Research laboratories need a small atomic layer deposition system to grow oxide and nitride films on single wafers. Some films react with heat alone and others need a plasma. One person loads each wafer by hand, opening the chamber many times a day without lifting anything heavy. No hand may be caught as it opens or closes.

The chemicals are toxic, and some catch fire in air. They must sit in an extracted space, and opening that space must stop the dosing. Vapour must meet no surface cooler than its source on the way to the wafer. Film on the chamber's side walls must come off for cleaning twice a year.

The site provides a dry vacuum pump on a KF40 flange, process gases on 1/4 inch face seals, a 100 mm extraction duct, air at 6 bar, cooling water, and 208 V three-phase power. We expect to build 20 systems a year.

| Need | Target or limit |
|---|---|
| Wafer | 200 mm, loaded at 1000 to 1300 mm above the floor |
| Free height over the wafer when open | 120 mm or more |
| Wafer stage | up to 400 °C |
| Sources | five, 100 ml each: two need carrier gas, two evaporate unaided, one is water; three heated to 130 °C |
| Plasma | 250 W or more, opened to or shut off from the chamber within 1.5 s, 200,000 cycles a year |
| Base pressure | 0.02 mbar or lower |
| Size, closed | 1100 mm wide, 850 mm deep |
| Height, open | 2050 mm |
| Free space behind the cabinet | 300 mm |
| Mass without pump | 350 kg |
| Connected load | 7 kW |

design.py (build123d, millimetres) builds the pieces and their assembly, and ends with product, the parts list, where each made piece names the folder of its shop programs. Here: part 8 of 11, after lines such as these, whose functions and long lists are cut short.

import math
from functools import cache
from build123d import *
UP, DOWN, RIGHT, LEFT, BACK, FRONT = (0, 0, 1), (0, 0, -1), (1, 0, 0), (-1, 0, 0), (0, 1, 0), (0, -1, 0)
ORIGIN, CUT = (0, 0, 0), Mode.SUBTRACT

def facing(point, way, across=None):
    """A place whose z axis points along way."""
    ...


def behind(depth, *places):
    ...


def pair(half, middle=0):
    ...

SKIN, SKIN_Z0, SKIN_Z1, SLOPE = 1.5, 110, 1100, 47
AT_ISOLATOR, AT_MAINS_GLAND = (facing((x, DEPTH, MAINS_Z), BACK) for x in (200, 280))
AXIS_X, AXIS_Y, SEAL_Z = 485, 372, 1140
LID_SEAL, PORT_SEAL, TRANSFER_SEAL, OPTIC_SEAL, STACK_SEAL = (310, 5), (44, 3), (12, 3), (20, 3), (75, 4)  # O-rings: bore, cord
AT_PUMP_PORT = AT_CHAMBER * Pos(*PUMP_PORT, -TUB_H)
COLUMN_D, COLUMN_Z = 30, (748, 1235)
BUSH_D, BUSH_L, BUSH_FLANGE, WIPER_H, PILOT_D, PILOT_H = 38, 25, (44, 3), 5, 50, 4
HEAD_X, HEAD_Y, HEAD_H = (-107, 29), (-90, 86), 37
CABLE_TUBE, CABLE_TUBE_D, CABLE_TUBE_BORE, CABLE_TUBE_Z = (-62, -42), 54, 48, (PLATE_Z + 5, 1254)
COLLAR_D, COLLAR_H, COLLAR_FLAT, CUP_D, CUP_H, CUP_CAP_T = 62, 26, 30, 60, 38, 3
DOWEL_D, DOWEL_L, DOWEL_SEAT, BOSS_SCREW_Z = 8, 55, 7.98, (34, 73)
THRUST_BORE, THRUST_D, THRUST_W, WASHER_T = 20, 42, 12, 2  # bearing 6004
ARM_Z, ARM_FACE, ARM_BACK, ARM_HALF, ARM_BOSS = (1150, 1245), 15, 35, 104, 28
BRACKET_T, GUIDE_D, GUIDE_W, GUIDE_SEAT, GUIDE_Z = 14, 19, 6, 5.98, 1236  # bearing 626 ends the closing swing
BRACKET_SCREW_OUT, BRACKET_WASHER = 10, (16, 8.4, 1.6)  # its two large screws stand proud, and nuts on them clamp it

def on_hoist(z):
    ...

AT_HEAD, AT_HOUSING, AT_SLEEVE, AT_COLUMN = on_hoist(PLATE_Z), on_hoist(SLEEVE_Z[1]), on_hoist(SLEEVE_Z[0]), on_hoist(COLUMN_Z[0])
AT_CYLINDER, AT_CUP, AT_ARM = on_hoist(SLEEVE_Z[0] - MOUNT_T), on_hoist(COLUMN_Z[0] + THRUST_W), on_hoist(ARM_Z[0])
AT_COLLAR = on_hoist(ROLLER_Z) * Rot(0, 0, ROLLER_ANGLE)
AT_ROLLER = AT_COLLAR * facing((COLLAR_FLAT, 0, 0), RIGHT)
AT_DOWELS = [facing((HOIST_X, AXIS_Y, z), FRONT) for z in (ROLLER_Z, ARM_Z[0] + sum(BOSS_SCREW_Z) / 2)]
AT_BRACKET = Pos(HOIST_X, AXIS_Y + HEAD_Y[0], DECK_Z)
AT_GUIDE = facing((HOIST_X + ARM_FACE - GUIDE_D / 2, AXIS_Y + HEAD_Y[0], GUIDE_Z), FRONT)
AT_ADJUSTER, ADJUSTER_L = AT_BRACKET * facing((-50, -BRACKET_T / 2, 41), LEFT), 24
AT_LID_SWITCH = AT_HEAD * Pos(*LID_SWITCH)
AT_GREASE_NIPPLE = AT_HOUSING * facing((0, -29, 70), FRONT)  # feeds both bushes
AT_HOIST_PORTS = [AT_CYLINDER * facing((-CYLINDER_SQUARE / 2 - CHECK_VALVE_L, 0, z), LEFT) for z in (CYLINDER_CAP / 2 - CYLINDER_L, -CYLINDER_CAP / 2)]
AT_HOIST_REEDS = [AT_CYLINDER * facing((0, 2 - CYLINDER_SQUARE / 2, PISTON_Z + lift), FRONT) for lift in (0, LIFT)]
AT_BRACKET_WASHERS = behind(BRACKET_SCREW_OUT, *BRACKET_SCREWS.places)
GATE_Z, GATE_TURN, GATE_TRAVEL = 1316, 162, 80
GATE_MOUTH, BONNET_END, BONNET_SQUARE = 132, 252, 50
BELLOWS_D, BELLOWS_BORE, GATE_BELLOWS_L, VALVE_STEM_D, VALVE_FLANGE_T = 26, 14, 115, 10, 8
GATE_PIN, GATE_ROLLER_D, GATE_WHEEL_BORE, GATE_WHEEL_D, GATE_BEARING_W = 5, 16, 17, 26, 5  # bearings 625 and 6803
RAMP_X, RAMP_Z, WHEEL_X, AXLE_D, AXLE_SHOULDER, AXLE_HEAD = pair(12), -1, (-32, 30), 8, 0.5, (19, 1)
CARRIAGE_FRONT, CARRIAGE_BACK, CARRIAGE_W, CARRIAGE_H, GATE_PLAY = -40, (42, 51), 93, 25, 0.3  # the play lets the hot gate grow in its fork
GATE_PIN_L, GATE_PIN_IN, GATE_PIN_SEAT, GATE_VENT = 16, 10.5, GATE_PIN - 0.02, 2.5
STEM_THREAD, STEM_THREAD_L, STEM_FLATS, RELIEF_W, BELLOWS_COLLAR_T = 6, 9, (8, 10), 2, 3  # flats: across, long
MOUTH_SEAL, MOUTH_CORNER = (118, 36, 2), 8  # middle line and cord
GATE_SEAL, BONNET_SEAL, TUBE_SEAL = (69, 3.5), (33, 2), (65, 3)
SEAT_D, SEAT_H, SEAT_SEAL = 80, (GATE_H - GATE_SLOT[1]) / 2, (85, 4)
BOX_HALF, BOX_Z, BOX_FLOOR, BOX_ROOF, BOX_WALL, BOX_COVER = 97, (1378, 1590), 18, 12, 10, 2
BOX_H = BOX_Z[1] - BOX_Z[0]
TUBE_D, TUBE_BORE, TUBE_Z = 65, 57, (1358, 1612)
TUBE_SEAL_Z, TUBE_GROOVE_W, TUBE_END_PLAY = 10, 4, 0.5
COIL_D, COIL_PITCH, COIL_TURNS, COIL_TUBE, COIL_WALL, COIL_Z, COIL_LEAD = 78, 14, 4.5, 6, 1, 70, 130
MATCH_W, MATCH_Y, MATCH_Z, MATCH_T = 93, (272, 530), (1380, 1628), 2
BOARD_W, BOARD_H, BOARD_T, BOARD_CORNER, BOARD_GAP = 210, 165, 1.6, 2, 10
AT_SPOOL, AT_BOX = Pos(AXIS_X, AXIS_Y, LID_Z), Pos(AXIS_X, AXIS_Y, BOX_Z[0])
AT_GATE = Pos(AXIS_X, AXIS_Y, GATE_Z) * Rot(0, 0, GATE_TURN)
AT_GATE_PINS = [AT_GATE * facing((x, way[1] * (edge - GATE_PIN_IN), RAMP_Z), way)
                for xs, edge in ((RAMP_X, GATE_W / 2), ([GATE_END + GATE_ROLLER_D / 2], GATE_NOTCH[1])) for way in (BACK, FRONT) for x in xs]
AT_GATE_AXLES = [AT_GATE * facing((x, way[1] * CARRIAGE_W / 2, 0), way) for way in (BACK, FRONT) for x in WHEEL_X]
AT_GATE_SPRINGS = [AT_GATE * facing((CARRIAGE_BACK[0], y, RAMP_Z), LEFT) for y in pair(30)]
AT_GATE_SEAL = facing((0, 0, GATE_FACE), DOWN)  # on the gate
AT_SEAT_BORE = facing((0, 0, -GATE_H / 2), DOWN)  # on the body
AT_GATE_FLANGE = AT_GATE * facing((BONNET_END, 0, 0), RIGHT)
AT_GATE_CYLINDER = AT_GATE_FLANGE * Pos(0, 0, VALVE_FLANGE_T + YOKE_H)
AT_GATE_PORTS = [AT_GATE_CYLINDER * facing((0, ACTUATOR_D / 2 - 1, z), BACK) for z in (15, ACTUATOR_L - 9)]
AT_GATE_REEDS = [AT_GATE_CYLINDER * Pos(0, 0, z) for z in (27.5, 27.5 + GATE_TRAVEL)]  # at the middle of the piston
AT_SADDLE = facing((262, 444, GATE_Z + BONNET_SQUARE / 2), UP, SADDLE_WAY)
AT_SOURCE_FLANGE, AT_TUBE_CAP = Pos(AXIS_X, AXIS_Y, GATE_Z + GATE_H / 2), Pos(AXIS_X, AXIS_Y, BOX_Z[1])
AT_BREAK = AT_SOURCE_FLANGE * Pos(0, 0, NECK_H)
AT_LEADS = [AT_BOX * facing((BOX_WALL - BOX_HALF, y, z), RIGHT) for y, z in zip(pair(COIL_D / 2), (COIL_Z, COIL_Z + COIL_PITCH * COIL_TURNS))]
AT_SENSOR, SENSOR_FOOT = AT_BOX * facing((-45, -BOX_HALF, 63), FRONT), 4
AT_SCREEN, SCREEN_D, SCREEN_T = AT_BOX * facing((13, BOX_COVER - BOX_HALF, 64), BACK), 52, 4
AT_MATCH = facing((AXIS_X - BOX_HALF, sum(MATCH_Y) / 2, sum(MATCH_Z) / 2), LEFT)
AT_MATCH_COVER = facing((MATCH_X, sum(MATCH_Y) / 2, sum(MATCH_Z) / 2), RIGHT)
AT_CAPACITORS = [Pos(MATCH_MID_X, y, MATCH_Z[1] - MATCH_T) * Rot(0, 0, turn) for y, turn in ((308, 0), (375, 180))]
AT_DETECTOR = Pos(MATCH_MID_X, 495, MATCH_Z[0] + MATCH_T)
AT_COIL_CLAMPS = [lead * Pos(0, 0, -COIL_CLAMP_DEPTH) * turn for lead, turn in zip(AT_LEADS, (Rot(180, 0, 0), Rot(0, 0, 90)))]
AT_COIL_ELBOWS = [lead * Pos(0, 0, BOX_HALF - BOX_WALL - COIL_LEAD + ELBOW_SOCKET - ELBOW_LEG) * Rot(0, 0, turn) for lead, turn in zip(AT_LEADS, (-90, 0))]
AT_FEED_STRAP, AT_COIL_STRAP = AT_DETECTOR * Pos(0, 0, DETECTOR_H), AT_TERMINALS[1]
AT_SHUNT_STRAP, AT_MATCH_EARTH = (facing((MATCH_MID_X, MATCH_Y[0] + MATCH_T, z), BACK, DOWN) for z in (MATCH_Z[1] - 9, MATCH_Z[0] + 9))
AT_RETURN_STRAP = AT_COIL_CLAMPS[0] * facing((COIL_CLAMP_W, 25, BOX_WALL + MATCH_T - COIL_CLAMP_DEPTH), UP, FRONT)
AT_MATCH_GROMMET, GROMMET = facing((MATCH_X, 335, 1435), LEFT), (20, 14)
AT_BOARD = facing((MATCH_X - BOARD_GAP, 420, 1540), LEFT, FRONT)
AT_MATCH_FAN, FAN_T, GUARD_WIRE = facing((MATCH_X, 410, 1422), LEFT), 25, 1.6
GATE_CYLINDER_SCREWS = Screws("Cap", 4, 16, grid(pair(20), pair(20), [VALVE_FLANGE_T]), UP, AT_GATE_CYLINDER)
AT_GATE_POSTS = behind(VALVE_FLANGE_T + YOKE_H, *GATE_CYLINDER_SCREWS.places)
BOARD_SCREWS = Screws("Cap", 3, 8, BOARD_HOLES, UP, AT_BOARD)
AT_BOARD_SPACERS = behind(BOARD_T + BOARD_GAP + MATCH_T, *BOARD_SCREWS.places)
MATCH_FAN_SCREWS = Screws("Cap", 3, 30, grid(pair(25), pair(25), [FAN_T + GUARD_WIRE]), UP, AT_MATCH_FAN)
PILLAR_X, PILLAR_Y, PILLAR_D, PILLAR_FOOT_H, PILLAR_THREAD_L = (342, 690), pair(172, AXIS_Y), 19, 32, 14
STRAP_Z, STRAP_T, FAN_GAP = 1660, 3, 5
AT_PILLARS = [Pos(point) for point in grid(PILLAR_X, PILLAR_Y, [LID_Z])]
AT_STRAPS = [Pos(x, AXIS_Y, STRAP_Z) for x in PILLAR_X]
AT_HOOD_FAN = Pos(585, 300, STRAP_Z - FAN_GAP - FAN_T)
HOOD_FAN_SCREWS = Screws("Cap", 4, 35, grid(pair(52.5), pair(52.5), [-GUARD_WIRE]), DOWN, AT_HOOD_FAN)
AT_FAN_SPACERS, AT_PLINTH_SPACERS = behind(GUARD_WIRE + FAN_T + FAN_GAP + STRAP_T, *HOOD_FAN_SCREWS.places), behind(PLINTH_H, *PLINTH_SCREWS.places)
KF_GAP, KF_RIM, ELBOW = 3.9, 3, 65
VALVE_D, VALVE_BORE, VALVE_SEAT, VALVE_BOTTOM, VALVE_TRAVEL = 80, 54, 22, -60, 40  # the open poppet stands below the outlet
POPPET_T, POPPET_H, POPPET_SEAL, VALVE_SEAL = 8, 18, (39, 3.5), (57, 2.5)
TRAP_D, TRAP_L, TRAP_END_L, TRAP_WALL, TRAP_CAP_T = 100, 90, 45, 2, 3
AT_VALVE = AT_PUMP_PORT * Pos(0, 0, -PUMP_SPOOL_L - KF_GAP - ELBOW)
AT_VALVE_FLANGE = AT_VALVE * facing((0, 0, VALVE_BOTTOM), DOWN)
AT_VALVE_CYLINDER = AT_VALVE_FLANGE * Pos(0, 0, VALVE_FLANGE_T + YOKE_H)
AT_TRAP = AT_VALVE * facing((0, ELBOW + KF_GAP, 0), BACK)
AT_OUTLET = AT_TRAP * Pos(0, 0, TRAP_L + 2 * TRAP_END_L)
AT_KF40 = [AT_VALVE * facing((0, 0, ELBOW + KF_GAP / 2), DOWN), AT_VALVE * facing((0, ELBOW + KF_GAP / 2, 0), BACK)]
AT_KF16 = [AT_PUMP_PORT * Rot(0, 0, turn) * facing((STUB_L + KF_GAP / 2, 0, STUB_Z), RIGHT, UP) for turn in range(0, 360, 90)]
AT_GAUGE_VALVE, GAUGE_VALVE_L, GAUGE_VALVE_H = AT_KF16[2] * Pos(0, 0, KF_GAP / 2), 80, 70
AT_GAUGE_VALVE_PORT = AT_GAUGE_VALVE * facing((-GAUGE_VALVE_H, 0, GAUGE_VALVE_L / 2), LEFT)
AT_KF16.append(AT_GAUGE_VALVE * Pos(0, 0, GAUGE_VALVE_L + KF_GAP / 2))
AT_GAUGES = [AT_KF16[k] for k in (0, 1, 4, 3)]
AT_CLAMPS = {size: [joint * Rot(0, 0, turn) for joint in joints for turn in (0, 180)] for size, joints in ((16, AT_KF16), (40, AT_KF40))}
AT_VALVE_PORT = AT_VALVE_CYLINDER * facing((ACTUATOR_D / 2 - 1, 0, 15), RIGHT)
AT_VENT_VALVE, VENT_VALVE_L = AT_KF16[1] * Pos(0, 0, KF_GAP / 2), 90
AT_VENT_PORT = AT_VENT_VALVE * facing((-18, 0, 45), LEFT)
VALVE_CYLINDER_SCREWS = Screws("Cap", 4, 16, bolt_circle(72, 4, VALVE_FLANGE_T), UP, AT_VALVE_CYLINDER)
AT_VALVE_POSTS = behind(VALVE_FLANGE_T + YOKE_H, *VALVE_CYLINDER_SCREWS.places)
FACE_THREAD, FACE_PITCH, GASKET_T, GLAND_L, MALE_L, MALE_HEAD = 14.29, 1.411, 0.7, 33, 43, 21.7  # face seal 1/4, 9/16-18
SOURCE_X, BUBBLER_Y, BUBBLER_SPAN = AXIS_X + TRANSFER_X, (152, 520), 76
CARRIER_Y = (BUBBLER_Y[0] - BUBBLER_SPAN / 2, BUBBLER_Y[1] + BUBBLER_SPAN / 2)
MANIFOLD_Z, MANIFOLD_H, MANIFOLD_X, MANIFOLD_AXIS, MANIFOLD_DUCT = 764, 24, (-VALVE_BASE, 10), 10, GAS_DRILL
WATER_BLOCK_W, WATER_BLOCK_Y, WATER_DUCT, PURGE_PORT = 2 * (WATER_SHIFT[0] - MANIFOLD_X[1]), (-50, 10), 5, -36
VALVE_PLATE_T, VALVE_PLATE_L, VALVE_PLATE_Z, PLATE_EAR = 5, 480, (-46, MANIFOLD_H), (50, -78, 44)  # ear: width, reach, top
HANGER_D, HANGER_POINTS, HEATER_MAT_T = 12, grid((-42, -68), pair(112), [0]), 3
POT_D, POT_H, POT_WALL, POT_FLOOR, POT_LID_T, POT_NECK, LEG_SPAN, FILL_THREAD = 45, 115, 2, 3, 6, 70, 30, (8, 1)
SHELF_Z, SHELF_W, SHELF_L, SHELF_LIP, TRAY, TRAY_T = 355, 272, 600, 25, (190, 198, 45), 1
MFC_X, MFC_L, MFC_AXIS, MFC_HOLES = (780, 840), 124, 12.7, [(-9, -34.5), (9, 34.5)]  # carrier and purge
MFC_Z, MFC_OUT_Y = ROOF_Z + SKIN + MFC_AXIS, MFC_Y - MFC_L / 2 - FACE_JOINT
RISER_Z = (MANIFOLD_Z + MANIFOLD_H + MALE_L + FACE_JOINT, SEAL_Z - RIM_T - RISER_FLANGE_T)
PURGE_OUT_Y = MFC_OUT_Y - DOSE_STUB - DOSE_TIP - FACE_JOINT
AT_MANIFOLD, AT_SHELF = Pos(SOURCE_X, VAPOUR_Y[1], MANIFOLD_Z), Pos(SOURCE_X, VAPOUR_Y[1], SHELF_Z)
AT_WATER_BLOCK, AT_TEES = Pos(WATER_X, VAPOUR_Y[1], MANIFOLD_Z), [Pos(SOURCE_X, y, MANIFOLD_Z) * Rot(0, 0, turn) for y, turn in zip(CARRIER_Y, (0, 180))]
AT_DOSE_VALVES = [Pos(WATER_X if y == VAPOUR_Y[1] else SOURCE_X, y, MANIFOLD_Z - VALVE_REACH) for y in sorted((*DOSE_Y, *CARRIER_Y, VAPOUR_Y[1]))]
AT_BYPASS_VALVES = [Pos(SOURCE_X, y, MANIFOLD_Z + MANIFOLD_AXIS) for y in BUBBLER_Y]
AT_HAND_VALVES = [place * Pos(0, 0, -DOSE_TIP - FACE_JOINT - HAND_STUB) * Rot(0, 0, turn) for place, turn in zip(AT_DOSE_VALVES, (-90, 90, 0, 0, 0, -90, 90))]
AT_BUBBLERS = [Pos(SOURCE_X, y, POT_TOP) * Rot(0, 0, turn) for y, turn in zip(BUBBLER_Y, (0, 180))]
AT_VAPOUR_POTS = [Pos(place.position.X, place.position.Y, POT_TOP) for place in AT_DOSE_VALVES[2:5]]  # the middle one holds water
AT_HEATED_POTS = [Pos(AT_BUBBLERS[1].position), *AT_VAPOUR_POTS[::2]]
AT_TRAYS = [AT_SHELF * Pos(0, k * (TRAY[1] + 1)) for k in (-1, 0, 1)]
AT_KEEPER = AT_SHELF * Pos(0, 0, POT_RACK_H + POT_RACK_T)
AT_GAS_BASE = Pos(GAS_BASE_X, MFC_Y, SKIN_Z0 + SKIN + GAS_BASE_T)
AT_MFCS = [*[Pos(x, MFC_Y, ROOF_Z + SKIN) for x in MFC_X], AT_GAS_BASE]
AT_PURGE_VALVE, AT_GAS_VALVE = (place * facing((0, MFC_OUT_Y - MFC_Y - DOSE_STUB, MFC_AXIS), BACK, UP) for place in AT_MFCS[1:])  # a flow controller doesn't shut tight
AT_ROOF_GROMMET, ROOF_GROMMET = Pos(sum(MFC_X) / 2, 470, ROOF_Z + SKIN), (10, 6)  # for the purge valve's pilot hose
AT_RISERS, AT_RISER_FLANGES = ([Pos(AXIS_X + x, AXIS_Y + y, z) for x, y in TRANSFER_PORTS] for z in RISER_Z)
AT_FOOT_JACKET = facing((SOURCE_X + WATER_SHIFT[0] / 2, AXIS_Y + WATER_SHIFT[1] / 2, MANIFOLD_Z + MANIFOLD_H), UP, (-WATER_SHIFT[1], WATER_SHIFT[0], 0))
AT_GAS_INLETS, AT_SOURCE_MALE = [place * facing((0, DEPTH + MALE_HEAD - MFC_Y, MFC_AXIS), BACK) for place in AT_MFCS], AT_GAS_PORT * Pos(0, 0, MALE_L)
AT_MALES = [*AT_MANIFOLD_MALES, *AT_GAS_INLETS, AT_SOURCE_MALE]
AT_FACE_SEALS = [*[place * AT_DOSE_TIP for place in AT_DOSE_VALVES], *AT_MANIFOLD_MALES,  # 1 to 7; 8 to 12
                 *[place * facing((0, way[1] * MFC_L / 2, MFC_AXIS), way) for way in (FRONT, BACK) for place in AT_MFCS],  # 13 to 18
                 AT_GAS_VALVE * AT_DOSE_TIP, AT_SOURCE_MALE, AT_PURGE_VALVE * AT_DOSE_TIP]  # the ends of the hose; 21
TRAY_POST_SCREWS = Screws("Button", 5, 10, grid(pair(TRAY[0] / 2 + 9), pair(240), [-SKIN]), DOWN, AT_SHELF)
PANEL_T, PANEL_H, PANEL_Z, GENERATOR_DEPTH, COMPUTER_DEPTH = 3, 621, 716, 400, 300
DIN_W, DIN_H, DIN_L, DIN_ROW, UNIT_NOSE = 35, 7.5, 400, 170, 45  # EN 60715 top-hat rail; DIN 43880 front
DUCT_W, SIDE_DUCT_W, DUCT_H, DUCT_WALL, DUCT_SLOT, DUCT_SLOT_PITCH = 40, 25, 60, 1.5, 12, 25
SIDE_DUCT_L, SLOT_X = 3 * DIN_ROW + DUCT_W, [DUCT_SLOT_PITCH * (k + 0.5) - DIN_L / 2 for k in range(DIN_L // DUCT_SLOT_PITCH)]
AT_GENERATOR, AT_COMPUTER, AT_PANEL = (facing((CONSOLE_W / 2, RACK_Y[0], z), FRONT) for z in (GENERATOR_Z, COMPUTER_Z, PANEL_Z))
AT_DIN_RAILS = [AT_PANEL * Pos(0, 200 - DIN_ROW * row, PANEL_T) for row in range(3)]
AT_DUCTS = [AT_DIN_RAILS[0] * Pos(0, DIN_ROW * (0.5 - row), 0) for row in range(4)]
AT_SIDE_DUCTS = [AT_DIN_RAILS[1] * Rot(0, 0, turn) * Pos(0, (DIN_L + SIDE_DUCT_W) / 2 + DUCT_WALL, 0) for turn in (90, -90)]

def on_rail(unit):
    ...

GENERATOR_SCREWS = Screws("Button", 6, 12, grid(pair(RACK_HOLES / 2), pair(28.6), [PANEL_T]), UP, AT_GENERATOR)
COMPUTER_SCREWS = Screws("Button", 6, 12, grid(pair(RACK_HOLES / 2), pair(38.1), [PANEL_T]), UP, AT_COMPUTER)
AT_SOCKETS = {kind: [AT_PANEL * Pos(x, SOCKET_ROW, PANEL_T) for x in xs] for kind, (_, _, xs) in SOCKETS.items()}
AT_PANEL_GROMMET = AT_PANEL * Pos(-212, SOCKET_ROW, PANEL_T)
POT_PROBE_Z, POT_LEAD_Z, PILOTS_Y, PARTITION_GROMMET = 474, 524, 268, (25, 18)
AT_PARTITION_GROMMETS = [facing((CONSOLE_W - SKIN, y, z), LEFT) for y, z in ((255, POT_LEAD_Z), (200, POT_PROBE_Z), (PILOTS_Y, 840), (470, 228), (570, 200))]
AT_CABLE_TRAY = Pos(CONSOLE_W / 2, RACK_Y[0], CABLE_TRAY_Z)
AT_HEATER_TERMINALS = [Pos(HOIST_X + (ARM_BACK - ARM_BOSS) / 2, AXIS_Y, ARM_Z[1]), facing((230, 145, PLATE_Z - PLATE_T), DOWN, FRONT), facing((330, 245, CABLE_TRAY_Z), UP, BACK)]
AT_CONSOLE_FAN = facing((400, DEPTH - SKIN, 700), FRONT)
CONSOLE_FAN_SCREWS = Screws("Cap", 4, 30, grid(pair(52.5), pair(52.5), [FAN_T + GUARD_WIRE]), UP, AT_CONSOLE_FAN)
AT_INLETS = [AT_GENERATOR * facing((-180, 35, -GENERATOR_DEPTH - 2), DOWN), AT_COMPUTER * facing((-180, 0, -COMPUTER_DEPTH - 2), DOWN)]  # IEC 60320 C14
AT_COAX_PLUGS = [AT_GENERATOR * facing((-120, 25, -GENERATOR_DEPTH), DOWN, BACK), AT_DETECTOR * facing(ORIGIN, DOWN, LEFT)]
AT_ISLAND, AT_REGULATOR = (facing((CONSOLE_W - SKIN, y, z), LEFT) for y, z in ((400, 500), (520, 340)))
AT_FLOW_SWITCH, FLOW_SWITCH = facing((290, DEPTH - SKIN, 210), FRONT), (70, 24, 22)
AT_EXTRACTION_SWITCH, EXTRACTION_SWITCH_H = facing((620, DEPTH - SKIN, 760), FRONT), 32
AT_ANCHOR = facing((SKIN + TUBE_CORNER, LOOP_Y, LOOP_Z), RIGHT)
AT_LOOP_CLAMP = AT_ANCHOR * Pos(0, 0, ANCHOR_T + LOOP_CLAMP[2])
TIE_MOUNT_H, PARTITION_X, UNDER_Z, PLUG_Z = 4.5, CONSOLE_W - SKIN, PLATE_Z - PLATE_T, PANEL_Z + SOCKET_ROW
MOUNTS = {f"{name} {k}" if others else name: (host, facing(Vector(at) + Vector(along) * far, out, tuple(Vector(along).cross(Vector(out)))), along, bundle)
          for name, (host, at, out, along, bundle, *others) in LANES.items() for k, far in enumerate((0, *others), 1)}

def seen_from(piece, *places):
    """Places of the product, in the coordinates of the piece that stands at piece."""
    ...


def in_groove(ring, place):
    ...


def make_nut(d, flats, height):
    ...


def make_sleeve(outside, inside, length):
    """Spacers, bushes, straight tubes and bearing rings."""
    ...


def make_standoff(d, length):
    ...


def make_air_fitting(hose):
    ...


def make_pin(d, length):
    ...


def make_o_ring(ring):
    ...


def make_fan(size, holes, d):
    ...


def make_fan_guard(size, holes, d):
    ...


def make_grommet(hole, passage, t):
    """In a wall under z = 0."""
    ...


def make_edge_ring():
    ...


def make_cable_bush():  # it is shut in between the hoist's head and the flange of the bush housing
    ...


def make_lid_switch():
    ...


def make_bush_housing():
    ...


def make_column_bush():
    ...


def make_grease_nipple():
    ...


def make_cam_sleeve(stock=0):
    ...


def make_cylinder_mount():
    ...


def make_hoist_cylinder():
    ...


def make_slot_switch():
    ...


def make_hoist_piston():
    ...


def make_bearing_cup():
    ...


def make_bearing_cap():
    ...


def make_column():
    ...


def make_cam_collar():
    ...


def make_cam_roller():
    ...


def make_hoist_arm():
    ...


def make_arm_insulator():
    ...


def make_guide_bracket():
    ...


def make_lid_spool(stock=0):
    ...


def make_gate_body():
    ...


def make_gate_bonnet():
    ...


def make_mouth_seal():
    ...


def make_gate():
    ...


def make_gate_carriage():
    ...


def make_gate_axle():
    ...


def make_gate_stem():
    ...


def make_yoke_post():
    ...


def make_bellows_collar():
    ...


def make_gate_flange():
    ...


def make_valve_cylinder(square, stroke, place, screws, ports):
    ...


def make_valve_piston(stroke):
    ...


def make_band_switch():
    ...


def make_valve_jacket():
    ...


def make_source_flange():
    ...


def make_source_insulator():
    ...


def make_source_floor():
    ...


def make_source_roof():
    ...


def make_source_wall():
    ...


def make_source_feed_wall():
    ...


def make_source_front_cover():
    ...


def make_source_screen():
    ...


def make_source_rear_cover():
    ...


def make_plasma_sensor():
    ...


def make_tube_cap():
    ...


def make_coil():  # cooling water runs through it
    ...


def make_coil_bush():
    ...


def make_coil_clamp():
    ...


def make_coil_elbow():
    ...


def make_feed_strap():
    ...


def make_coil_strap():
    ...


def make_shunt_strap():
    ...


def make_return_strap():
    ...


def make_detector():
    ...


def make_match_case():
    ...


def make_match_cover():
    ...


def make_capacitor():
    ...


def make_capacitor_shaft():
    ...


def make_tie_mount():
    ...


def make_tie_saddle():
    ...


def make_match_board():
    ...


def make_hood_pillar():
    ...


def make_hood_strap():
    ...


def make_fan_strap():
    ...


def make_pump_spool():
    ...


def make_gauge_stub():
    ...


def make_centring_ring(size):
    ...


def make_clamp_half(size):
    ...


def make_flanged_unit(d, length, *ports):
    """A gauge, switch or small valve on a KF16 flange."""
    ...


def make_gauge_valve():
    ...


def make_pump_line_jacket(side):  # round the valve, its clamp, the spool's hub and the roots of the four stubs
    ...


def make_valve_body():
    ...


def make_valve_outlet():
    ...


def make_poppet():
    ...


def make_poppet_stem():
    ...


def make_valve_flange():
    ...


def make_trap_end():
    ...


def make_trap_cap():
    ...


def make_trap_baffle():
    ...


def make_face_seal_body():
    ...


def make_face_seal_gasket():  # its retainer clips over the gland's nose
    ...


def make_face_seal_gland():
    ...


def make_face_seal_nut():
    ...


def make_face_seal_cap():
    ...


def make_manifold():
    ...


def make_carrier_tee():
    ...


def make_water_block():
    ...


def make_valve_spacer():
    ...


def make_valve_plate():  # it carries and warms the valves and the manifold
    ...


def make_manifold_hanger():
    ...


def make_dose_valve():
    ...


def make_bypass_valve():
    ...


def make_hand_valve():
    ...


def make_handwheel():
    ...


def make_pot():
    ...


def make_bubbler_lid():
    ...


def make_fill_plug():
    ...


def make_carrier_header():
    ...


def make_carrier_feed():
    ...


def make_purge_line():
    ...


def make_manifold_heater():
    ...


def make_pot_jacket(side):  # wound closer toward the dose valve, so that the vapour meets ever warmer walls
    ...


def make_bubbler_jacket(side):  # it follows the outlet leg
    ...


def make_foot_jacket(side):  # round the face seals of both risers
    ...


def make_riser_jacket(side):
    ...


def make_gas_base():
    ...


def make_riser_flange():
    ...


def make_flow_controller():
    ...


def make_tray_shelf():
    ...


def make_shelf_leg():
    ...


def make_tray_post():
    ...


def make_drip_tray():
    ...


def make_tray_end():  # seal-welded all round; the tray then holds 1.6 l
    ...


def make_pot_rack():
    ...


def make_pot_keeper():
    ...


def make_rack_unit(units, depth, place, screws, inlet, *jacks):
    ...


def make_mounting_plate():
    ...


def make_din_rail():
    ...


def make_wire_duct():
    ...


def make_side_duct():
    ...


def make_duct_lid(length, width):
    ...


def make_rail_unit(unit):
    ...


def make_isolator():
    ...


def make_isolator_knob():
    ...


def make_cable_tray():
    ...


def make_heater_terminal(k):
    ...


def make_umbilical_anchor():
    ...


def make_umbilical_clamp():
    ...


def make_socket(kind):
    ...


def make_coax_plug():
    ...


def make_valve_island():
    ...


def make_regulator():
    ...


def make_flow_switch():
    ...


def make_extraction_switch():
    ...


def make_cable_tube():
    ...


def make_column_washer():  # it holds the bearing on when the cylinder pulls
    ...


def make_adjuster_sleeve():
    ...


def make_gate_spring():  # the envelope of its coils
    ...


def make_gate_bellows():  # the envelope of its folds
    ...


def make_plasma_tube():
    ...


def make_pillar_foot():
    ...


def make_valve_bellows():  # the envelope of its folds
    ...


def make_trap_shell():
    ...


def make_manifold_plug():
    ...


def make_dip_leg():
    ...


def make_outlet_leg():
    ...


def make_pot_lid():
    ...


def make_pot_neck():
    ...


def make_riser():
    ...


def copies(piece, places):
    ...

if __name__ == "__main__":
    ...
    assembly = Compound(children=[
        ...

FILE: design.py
        on_hoist(CABLE_TUBE_Z[0]) * Pos(*CABLE_TUBE) * make_cable_tube(),  # Cable tube-1
        on_hoist(CABLE_TUBE_Z[1]) * Pos(*CABLE_TUBE) * make_edge_ring(),  # Edge ring-1
        on_hoist(UNDER_Z) * Pos(*CABLE_TUBE) * make_cable_bush(),  # Cable bush-1
        AT_ANCHOR * make_umbilical_anchor(),  # Umbilical anchor-1
        *copies(make_umbilical_clamp(), [AT_LOOP_CLAMP * Rot(turn, 0, 0) for turn in (180, 0)]),  # Umbilical clamp
        AT_HOUSING * make_bush_housing(),  # Bush housing-1
        *copies(make_column_bush(), [AT_HEAD * Pos(0, 0, HEAD_H - WIPER_H - BUSH_L), AT_HOUSING * Pos(0, 0, -PILOT_H)]),  # Column bush
        AT_HEAD * Pos(0, 0, HEAD_H - WIPER_H) * make_sleeve(BUSH_D, COLUMN_D, WIPER_H),  # Column wiper-1
        AT_GREASE_NIPPLE * make_grease_nipple(),  # Grease nipple-1
        AT_LID_SWITCH * make_lid_switch(),  # Lid switch-1
        AT_LID_SWITCH * Pos(0, 0, -4) * make_nut(8, 13, 4),  # Lid switch nut-1
        AT_SLEEVE * make_cam_sleeve(),  # Cam sleeve-1
        AT_CYLINDER * make_cylinder_mount(),  # Cylinder mount-1
        AT_CYLINDER * make_hoist_cylinder(),  # Hoist cylinder-1
        AT_CYLINDER * make_hoist_piston(),  # Hoist piston-1
        *copies(make_slot_switch(), AT_HOIST_REEDS),  # Hoist reed switch
        *copies(make_air_fitting(6), [*AT_HOIST_PORTS, AT_VENT_PORT]),  # Air fitting 6
        *copies(make_air_fitting(4), [*AT_GATE_PORTS, AT_VALVE_PORT, AT_GAUGE_VALVE_PORT]),  # Air fitting 4
        AT_CUP * Pos(0, 0, -CUP_H - 8) * make_nut(16, 24, 8),  # Rod nut-1
        AT_CUP * make_bearing_cup(),  # Bearing cup-1
        AT_CUP * make_bearing_cap(),  # Bearing cap-1
        AT_COLUMN * make_sleeve(THRUST_D, 27.6, THRUST_W),  # Swing bearing outer-1
        AT_COLUMN * make_sleeve(27, THRUST_BORE, THRUST_W),  # Swing bearing inner-1
        AT_COLUMN * make_column(),  # Column-1
        AT_COLUMN * Pos(0, 0, -WASHER_T) * make_column_washer(),  # Column washer-1
        AT_COLLAR * make_cam_collar(),  # Cam collar-1
        AT_ROLLER * make_cam_roller(),  # Cam roller-1
        *copies(make_pin(DOWEL_D, DOWEL_L), behind(DOWEL_L / 2, *AT_DOWELS)),  # Column dowel
        AT_ARM * make_hoist_arm(),  # Hoist arm-1
        AT_ARM * Pos(ARM_BACK, 0, 0) * make_arm_insulator(),  # Arm insulator-1
        AT_BRACKET * make_guide_bracket(),  # Guide bracket-1
        AT_GUIDE * Pos(0, 0, (BRACKET_T - GUIDE_W) / 2) * make_sleeve(GUIDE_D, 6, GUIDE_W),  # Guide roller-1
        AT_GUIDE * make_pin(6, BRACKET_T),  # Guide pin-1
        AT_ADJUSTER * make_adjuster_sleeve(),  # Adjuster sleeve-1
        *copies(make_sleeve(*BRACKET_WASHER), AT_BRACKET_WASHERS),  # Bracket washer
        *copies(make_nut(8, 13, 6.8), behind(-BRACKET_WASHER[2], *AT_BRACKET_WASHERS)),  # Bracket nut
        # gate valve
        AT_SPOOL * make_lid_spool(),  # Lid spool-1
        *copies(make_o_ring(STACK_SEAL), [in_groove(STACK_SEAL, place) for place in (AT_SPOOL, AT_SOURCE_FLANGE * facing(ORIGIN, DOWN))]),  # Stack seal
        in_groove(SEAT_SEAL, AT_GATE * AT_SEAT_BORE) * make_o_ring(SEAT_SEAL),  # Seat seal-1
        AT_GATE * make_gate_body(),  # Gate body-1
        AT_GATE * make_gate_bonnet(),  # Gate bonnet-1
        in_groove(MOUTH_SEAL[1:], AT_GATE * facing((GATE_MOUTH, 0, 0), LEFT)) * make_mouth_seal(),  # Mouth seal-1
        AT_GATE * make_gate_carriage(),  # Gate carriage-1
        AT_GATE * make_gate(),  # Gate-1
        *copies(make_pin(GATE_PIN, GATE_PIN_L), AT_GATE_PINS),  # Gate pin
        *copies(make_sleeve(GATE_ROLLER_D, GATE_PIN, GATE_BEARING_W), behind(GATE_BEARING_W - GATE_PIN_L, *AT_GATE_PINS)),  # Gate roller
        *copies(make_gate_axle(), AT_GATE_AXLES),  # Gate axle
        *copies(make_sleeve(GATE_WHEEL_D, GATE_WHEEL_BORE, GATE_BEARING_W), behind(-AXLE_SHOULDER, *AT_GATE_AXLES)),  # Gate wheel
        *copies(make_gate_spring(), AT_GATE_SPRINGS),  # Gate spring
        in_groove(GATE_SEAL, AT_GATE * AT_GATE_SEAL) * make_o_ring(GATE_SEAL),  # Gate seal-1
        AT_GATE_FLANGE * make_gate_stem(),  # Gate stem-1
        AT_GATE * facing((CARRIAGE_BACK[1], 0, 0), RIGHT) * make_nut(STEM_THREAD, 10, 5.2),  # Stem lock nut-1
        AT_GATE_FLANGE * Pos(0, 0, -GATE_BELLOWS_L - BELLOWS_COLLAR_T) * make_bellows_collar(),  # Bellows collar-1
        AT_GATE_FLANGE * facing(ORIGIN, DOWN) * make_gate_bellows(),  # Gate bellows-1
        AT_GATE_FLANGE * make_gate_flange(),  # Gate flange-1
        in_groove(BONNET_SEAL, AT_GATE_FLANGE) * make_o_ring(BONNET_SEAL),  # Bonnet seal-1
        *copies(make_yoke_post(), AT_GATE_POSTS + AT_VALVE_POSTS),  # Yoke post
        AT_GATE_CYLINDER * make_valve_cylinder(BONNET_SQUARE, GATE_TRAVEL, AT_GATE_CYLINDER, GATE_CYLINDER_SCREWS, AT_GATE_PORTS),  # Gate cylinder-1
        AT_GATE_CYLINDER * make_valve_piston(GATE_TRAVEL),  # Gate piston-1
        *copies(make_band_switch(), AT_GATE_REEDS),  # Gate reed switch
        AT_GATE * make_valve_jacket(),  # Valve jacket-1
        # plasma source and matching unit
        AT_SOURCE_FLANGE * make_source_flange(),  # Source flange-1
        AT_BREAK * make_source_insulator(),  # Source insulator-1
        AT_BOX * make_source_floor(),  # Source floor-1
        AT_BOX * Pos(BOX_HALF - BOX_WALL, 0, BOX_FLOOR) * make_source_wall(),  # Source wall-1
        AT_BOX * Pos(-BOX_HALF, 0, BOX_FLOOR) * make_source_feed_wall(),  # Source feed wall-1
        AT_BOX * Pos(0, 0, BOX_H - BOX_ROOF) * make_source_roof(),  # Source roof-1
        AT_BOX * Pos(0, -BOX_HALF, 0) * make_source_front_cover(),  # Source front cover-1
        AT_BOX * Rot(0, 0, 180) * Pos(0, -BOX_HALF, 0) * make_source_rear_cover(),  # Source rear cover-1
        AT_SCREEN * make_source_screen(),  # Source screen-1
        AT_SENSOR * make_plasma_sensor(),  # Plasma sensor-1
        Pos(AXIS_X, AXIS_Y, TUBE_Z[0]) * make_plasma_tube(),  # Plasma tube-1
        *copies(make_o_ring(TUBE_SEAL), [Pos(AXIS_X, AXIS_Y, z) for z in (TUBE_Z[0] + TUBE_SEAL_Z, TUBE_Z[1] - TUBE_SEAL_Z)]),  # Tube seal
        AT_TUBE_CAP * make_tube_cap(),  # Tube cap-1
        AT_BOX * Pos(0, 0, COIL_Z) * Rot(0, 0, -90) * make_coil(),  # Coil-1
        *copies(make_coil_bush(), AT_LEADS),  # Coil bush
        *copies(make_coil_clamp(), AT_COIL_CLAMPS),  # Coil clamp
        *copies(make_coil_elbow(), AT_COIL_ELBOWS),  # Coil elbow
        AT_DETECTOR * make_detector(),  # Detector-1
        AT_FEED_STRAP * make_feed_strap(),  # Feed strap-1
        AT_COIL_STRAP * make_coil_strap(),  # Coil strap-1
        AT_SHUNT_STRAP * make_shunt_strap(),  # Shunt strap-1
        AT_RETURN_STRAP * make_return_strap(),  # Return strap-1
        AT_MATCH_GROMMET * make_grommet(*GROMMET, MATCH_T),  # Match grommet-1
        AT_MATCH * make_match_case(),  # Match case-1
        AT_MATCH_COVER * make_match_cover(),  # Match cover-1
        AT_CAPACITORS[0] * make_capacitor(),  # Load capacitor-1
        AT_CAPACITORS[0] * make_capacitor_shaft(),  # Load capacitor shaft-1
        AT_CAPACITORS[1] * make_capacitor(),  # Tune capacitor-1
        AT_CAPACITORS[1] * make_capacitor_shaft(),  # Tune capacitor shaft-1
        AT_BOARD * make_match_board(),  # Match board-1
        *copies(make_tie_mount(), [place for _, place, *_ in MOUNTS.values()]),  # Tie mount
        AT_SADDLE * make_tie_saddle(),  # Tie saddle-1
        *copies(make_standoff(BOARD_SCREWS.d, MATCH_T + BOARD_GAP), AT_BOARD_SPACERS),  # Board spacer
        AT_MATCH_FAN * make_fan(60, 50, MATCH_FAN_SCREWS.d),  # Match fan-1
        AT_MATCH_FAN * Pos(0, 0, FAN_T) * make_fan_guard(60, 50, MATCH_FAN_SCREWS.d),  # Match fan guard-1
        *copies(make_pillar_foot(), AT_PILLARS),  # Pillar foot
        *copies(make_pin(8, PILLAR_FOOT_H + 2 * PILLAR_THREAD_L), behind(PILLAR_THREAD_L, *AT_PILLARS)),  # Pillar stud
        *copies(make_hood_pillar(), AT_PILLARS),  # Hood pillar
        AT_STRAPS[0] * make_hood_strap(),  # Hood strap-1
        AT_STRAPS[1] * make_fan_strap(),  # Fan strap-1
        *copies(make_standoff(HOOD_FAN_SCREWS.d, STRAP_T + FAN_GAP), AT_FAN_SPACERS),  # Fan spacer
        AT_HOOD_FAN * make_fan(120, 105, HOOD_FAN_SCREWS.d),  # Hood fan-1
        AT_HOOD_FAN * facing(ORIGIN, DOWN) * make_fan_guard(120, 105, HOOD_FAN_SCREWS.d),  # Hood fan guard-1
        # pump line
        AT_PUMP_PORT * make_pump_spool(),  # Pump spool-1
        *copies(make_gauge_stub(), [place * Pos(0, 0, -KF_GAP / 2) for place in AT_KF16[:4]]),  # Gauge stub
        *copies(make_centring_ring(16), AT_KF16),  # Centring ring 16
        *copies(make_clamp_half(16), AT_CLAMPS[16]),  # Clamp half 16
        AT_GAUGE_VALVE * make_gauge_valve(),  # Gauge valve-1
        AT_GAUGES[2] * Pos(0, 0, KF_GAP / 2) * make_flanged_unit(60, 105),  # Cold cathode gauge-1

        AT_VENT_VALVE * make_flanged_unit(38, VENT_VALVE_L, *seen_from(AT_VENT_VALVE, AT_VENT_PORT)),  # Vent valve-1
        AT_KF16[0] * Pos(0, 0, KF_GAP / 2) * make_flanged_unit(40, 70),  # Vacuum switch-1
        AT_KF16[3] * Pos(0, 0, KF_GAP / 2) * make_flanged_unit(66, 125),  # Capacitance gauge-1
        *copies(make_centring_ring(40), AT_KF40),  # Centring ring 40
        *copies(make_clamp_half(40), AT_CLAMPS[40]),  # Clamp half 40
        AT_VALVE * make_valve_body(),  # Valve body-1
        AT_VALVE * make_pump_line_jacket(1),  # Pump line jacket-1
        AT_VALVE * make_pump_line_jacket(-1),  # Pump line jacket cover-1
        AT_VALVE * facing((0, ELBOW, 0), BACK) * make_valve_outlet(),  # Valve outlet-1
        AT_VALVE * Pos(0, 0, VALVE_SEAT) * make_poppet(),  # Poppet-1
        AT_VALVE_FLANGE * make_poppet_stem(),  # Poppet stem-1
        in_groove(POPPET_SEAL, AT_VALVE * Pos(0, 0, VALVE_SEAT)) * make_o_ring(POPPET_SEAL),  # Poppet seal-1
        AT_VALVE * Pos(0, 0, VALVE_BOTTOM) * make_valve_bellows(),  # Valve bellows-1
        in_groove(VALVE_SEAL, AT_VALVE_FLANGE) * make_o_ring(VALVE_SEAL),  # Valve seal-1
        AT_VALVE_FLANGE * make_valve_flange(),  # Valve flange-1
        AT_VALVE_CYLINDER * make_valve_cylinder(62, VALVE_TRAVEL, AT_VALVE_CYLINDER, VALVE_CYLINDER_SCREWS, [AT_VALVE_PORT]),  # Valve cylinder-1
        AT_VALVE_CYLINDER * make_valve_piston(VALVE_TRAVEL),  # Valve piston-1
        *copies(make_trap_end(), [AT_TRAP * facing(ORIGIN, DOWN), AT_OUTLET]),  # Trap end
        *copies(make_trap_cap(), [AT_TRAP * Pos(0, 0, z) for z in (TRAP_END_L - TRAP_CAP_T, TRAP_END_L + TRAP_L)]),  # Trap cap
        AT_TRAP * Pos(0, 0, TRAP_END_L) * make_trap_shell(),  # Trap shell-1
        *copies(make_trap_baffle(), [AT_TRAP * Pos(0, 0, z) * Rot(0, 0, turn) for z, turn in zip(pair(18, TRAP_END_L + TRAP_L / 2), (0, 180))]),  # Trap baffle
        # precursors and gas
        AT_MANIFOLD * make_manifold(),  # Manifold-1
        *copies(make_carrier_tee(), AT_TEES),  # Carrier tee
        AT_WATER_BLOCK * make_water_block(),  # Water block-1
        AT_WATER_BLOCK * facing((0, WATER_BLOCK_Y[0], MANIFOLD_AXIS), BACK) * make_manifold_plug(),  # Manifold plug-1
        AT_DOSE_VALVES[3] * make_valve_spacer(),  # Valve spacer-1
        AT_MANIFOLD * make_valve_plate(),  # Valve plate-1
        AT_MANIFOLD * make_manifold_heater(),  # Manifold heater-1
        *copies(make_manifold_hanger(), [AT_MANIFOLD * Pos(point) * Pos(0, 0, PLATE_EAR[2]) for point in HANGER_POINTS]),  # Manifold hanger
        *copies(make_dose_valve(), [*AT_DOSE_VALVES, AT_GAS_VALVE, AT_PURGE_VALVE]),  # Dose valve
        AT_ROOF_GROMMET * make_grommet(*ROOF_GROMMET, SKIN),  # Roof grommet-1
        *copies(make_bypass_valve(), AT_BYPASS_VALVES),  # Bypass valve
        *copies(make_face_seal_body(), AT_MALES),  # Face seal body
        *copies(make_face_seal_gasket(), AT_FACE_SEALS),  # Face seal gasket
        *copies(make_face_seal_gland(), [place * Pos(0, 0, GASKET_T) for place in AT_FACE_SEALS]),  # Face seal gland
        *copies(make_face_seal_nut(), [place * Pos(0, 0, GASKET_T) for place in AT_FACE_SEALS]),  # Face seal nut
        *copies(make_face_seal_cap(), AT_GAS_INLETS),  # Face seal cap
        *copies(make_hand_valve(), AT_HAND_VALVES),  # Hand valve
        *copies(make_handwheel(), [place * facing(ORIGIN, RIGHT) for place in AT_HAND_VALVES]),  # Handwheel
        *copies(make_pot(), [place * Pos(0, 0, -POT_H) for place in AT_BUBBLERS + AT_VAPOUR_POTS]),  # Pot
        *copies(make_bubbler_lid(), AT_BUBBLERS),  # Bubbler lid
        *copies(make_fill_plug(), [place * Pos(0, 0, 14) for place in AT_BUBBLERS]),  # Fill plug
        *copies(make_dip_leg(), [place * Rot(0, 0, 180) for place in AT_BUBBLERS]),  # Dip leg
        *copies(make_outlet_leg(), AT_BUBBLERS),  # Outlet leg
        *copies(make_pot_lid(), [place * Pos(0, 0, -POT_LID_T) for place in AT_VAPOUR_POTS]),  # Pot lid
        *copies(make_pot_neck(), [place * Pos(0, 0, -POT_LID_T) for place in AT_VAPOUR_POTS]),  # Pot neck
        AT_HEATED_POTS[0] * make_bubbler_jacket(-1),  # Bubbler jacket-1
        AT_HEATED_POTS[0] * make_bubbler_jacket(1),  # Bubbler jacket cover-1
        *copies(make_pot_jacket(-1), AT_HEATED_POTS[1:]),  # Pot jacket
        *copies(make_pot_jacket(1), AT_HEATED_POTS[1:]),  # Pot jacket cover
        AT_FOOT_JACKET * make_foot_jacket(-1),  # Foot jacket-1
        AT_FOOT_JACKET * make_foot_jacket(1),  # Foot jacket cover-1
        *copies(make_riser_flange(), AT_RISER_FLANGES),  # Riser flange
        *copies(make_riser(), AT_RISERS),  # Riser
        *copies(make_riser_jacket(-1), AT_RISERS),  # Riser jacket
        *copies(make_riser_jacket(1), AT_RISERS),  # Riser jacket cover
        Pos(SOURCE_X, CARRIER_Y[0], RISER_Z[0]) * make_carrier_header(),  # Carrier header-1
        Pos(MFC_X[0], MFC_OUT_Y, MFC_Z) * make_carrier_feed(),  # Carrier feed-1
        Pos(MFC_X[1], PURGE_OUT_Y, MFC_Z) * make_purge_line(),  # Purge line-1
        *copies(make_flow_controller(), AT_MFCS),  # Flow controller
        AT_GAS_BASE * make_gas_base(),  # Gas base-1
        AT_SHELF * make_tray_shelf(),  # Tray shelf-1
        *copies(make_shelf_leg(), [AT_SHELF * Rot(0, 0, turn) * facing((SHELF_W / 2 - 2 * SKIN, 0, 0), RIGHT) for turn in (0, 180)]),  # Shelf leg
        *copies(make_tray_post(), [Pos(place.position) * Pos(0, 0, SKIN) for place in TRAY_POST_SCREWS.places]),  # Tray post
        *copies(make_drip_tray(), AT_TRAYS),  # Drip tray
        *copies(make_tray_end(), [place * Rot(0, 0, turn) for place in AT_TRAYS for turn in (0, 180)]),  # Tray end
        AT_SHELF * make_pot_rack(),  # Pot rack-1
        AT_KEEPER * make_pot_keeper(),  # Pot keeper-1
        # electrics
        AT_GENERATOR * make_rack_unit(3, GENERATOR_DEPTH, AT_GENERATOR, GENERATOR_SCREWS, AT_INLETS[0], AT_COAX_PLUGS[0]),  # RF generator-1
        AT_COMPUTER * make_rack_unit(2, COMPUTER_DEPTH, AT_COMPUTER, COMPUTER_SCREWS, AT_INLETS[1]),  # Computer-1
        AT_ISOLATOR * make_isolator(),  # Isolator-1
        AT_ISOLATOR * make_isolator_knob(),  # Isolator knob-1
        AT_CONSOLE_FAN * make_fan(120, 105, CONSOLE_FAN_SCREWS.d),  # Console fan-1
        AT_CONSOLE_FAN * Pos(0, 0, FAN_T) * make_fan_guard(120, 105, CONSOLE_FAN_SCREWS.d),  # Console fan guard-1
        AT_CABLE_TRAY * make_cable_tray(),  # Cable tray-1
        AT_HEATER_TERMINALS[0] * make_heater_terminal(0),  # Heater terminal-1
        *copies(make_heater_terminal(1), AT_HEATER_TERMINALS[1:]),  # Long heater terminal
        AT_PANEL * make_mounting_plate(),  # Mounting plate-1
        *copies(make_din_rail(), AT_DIN_RAILS),  # DIN rail
        *copies(make_wire_duct(), AT_DUCTS),  # Wire duct
        *copies(make_side_duct(), AT_SIDE_DUCTS),  # Side duct
        *copies(make_duct_lid(DIN_L, DUCT_W), AT_DUCTS),  # Wire duct lid
        *copies(make_duct_lid(SIDE_DUCT_L, SIDE_DUCT_W), AT_SIDE_DUCTS),  # Side duct lid
        *copies(make_rail_unit("Main breaker"), on_rail("Main breaker")),  # Main breaker
        *copies(make_rail_unit("Breaker"), on_rail("Breaker")),  # Breaker
        *copies(make_rail_unit("Contactor"), on_rail("Contactor")),  # Contactor
        *copies(make_rail_unit("Safety relay"), on_rail("Safety relay")),  # Safety relay
        *copies(make_rail_unit("Reset button"), on_rail("Reset button")),  # Reset button
        *copies(make_rail_unit("Power supply"), on_rail("Power supply")),  # Power supply
        *copies(make_rail_unit("DC breaker"), on_rail("DC breaker")),  # DC breaker
        *copies(make_rail_unit("Controller"), on_rail("Controller")),  # Controller
        *copies(make_rail_unit("Input module"), on_rail("Input module")),  # Input module
        *copies(make_rail_unit("Heater relay"), on_rail("Heater relay")),  # Heater relay
        *copies(make_rail_unit("Twin heater relay"), on_rail("Twin heater relay")),  # Twin heater relay
        *copies(make_rail_unit("Temperature limiter"), on_rail("Temperature limiter")),  # Temperature limiter
        *copies(make_rail_unit("Terminal"), on_rail("Terminal")),  # Terminal
        *copies(make_rail_unit("Earth terminal"), on_rail("Earth terminal")),  # Earth terminal
        *copies(make_socket("Power socket"), AT_SOCKETS["Power socket"]),  # Power socket
        *copies(make_socket("Signal socket"), AT_SOCKETS["Signal socket"]),  # Signal socket
        AT_PANEL_GROMMET * make_grommet(*GROMMET, PANEL_T),  # Panel grommet-1
        *copies(make_grommet(*PARTITION_GROMMET, SKIN), AT_PARTITION_GROMMETS),  # Partition grommet
        *copies(make_coax_plug(), AT_COAX_PLUGS),  # Coax plug
        AT_ISLAND * make_valve_island(),  # Valve island-1
        AT_REGULATOR * make_regulator(),  # Regulator-1
        AT_FLOW_SWITCH * make_flow_switch(),  # Flow switch-1
        AT_EXTRACTION_SWITCH * make_extraction_switch(),  # Extraction switch-1
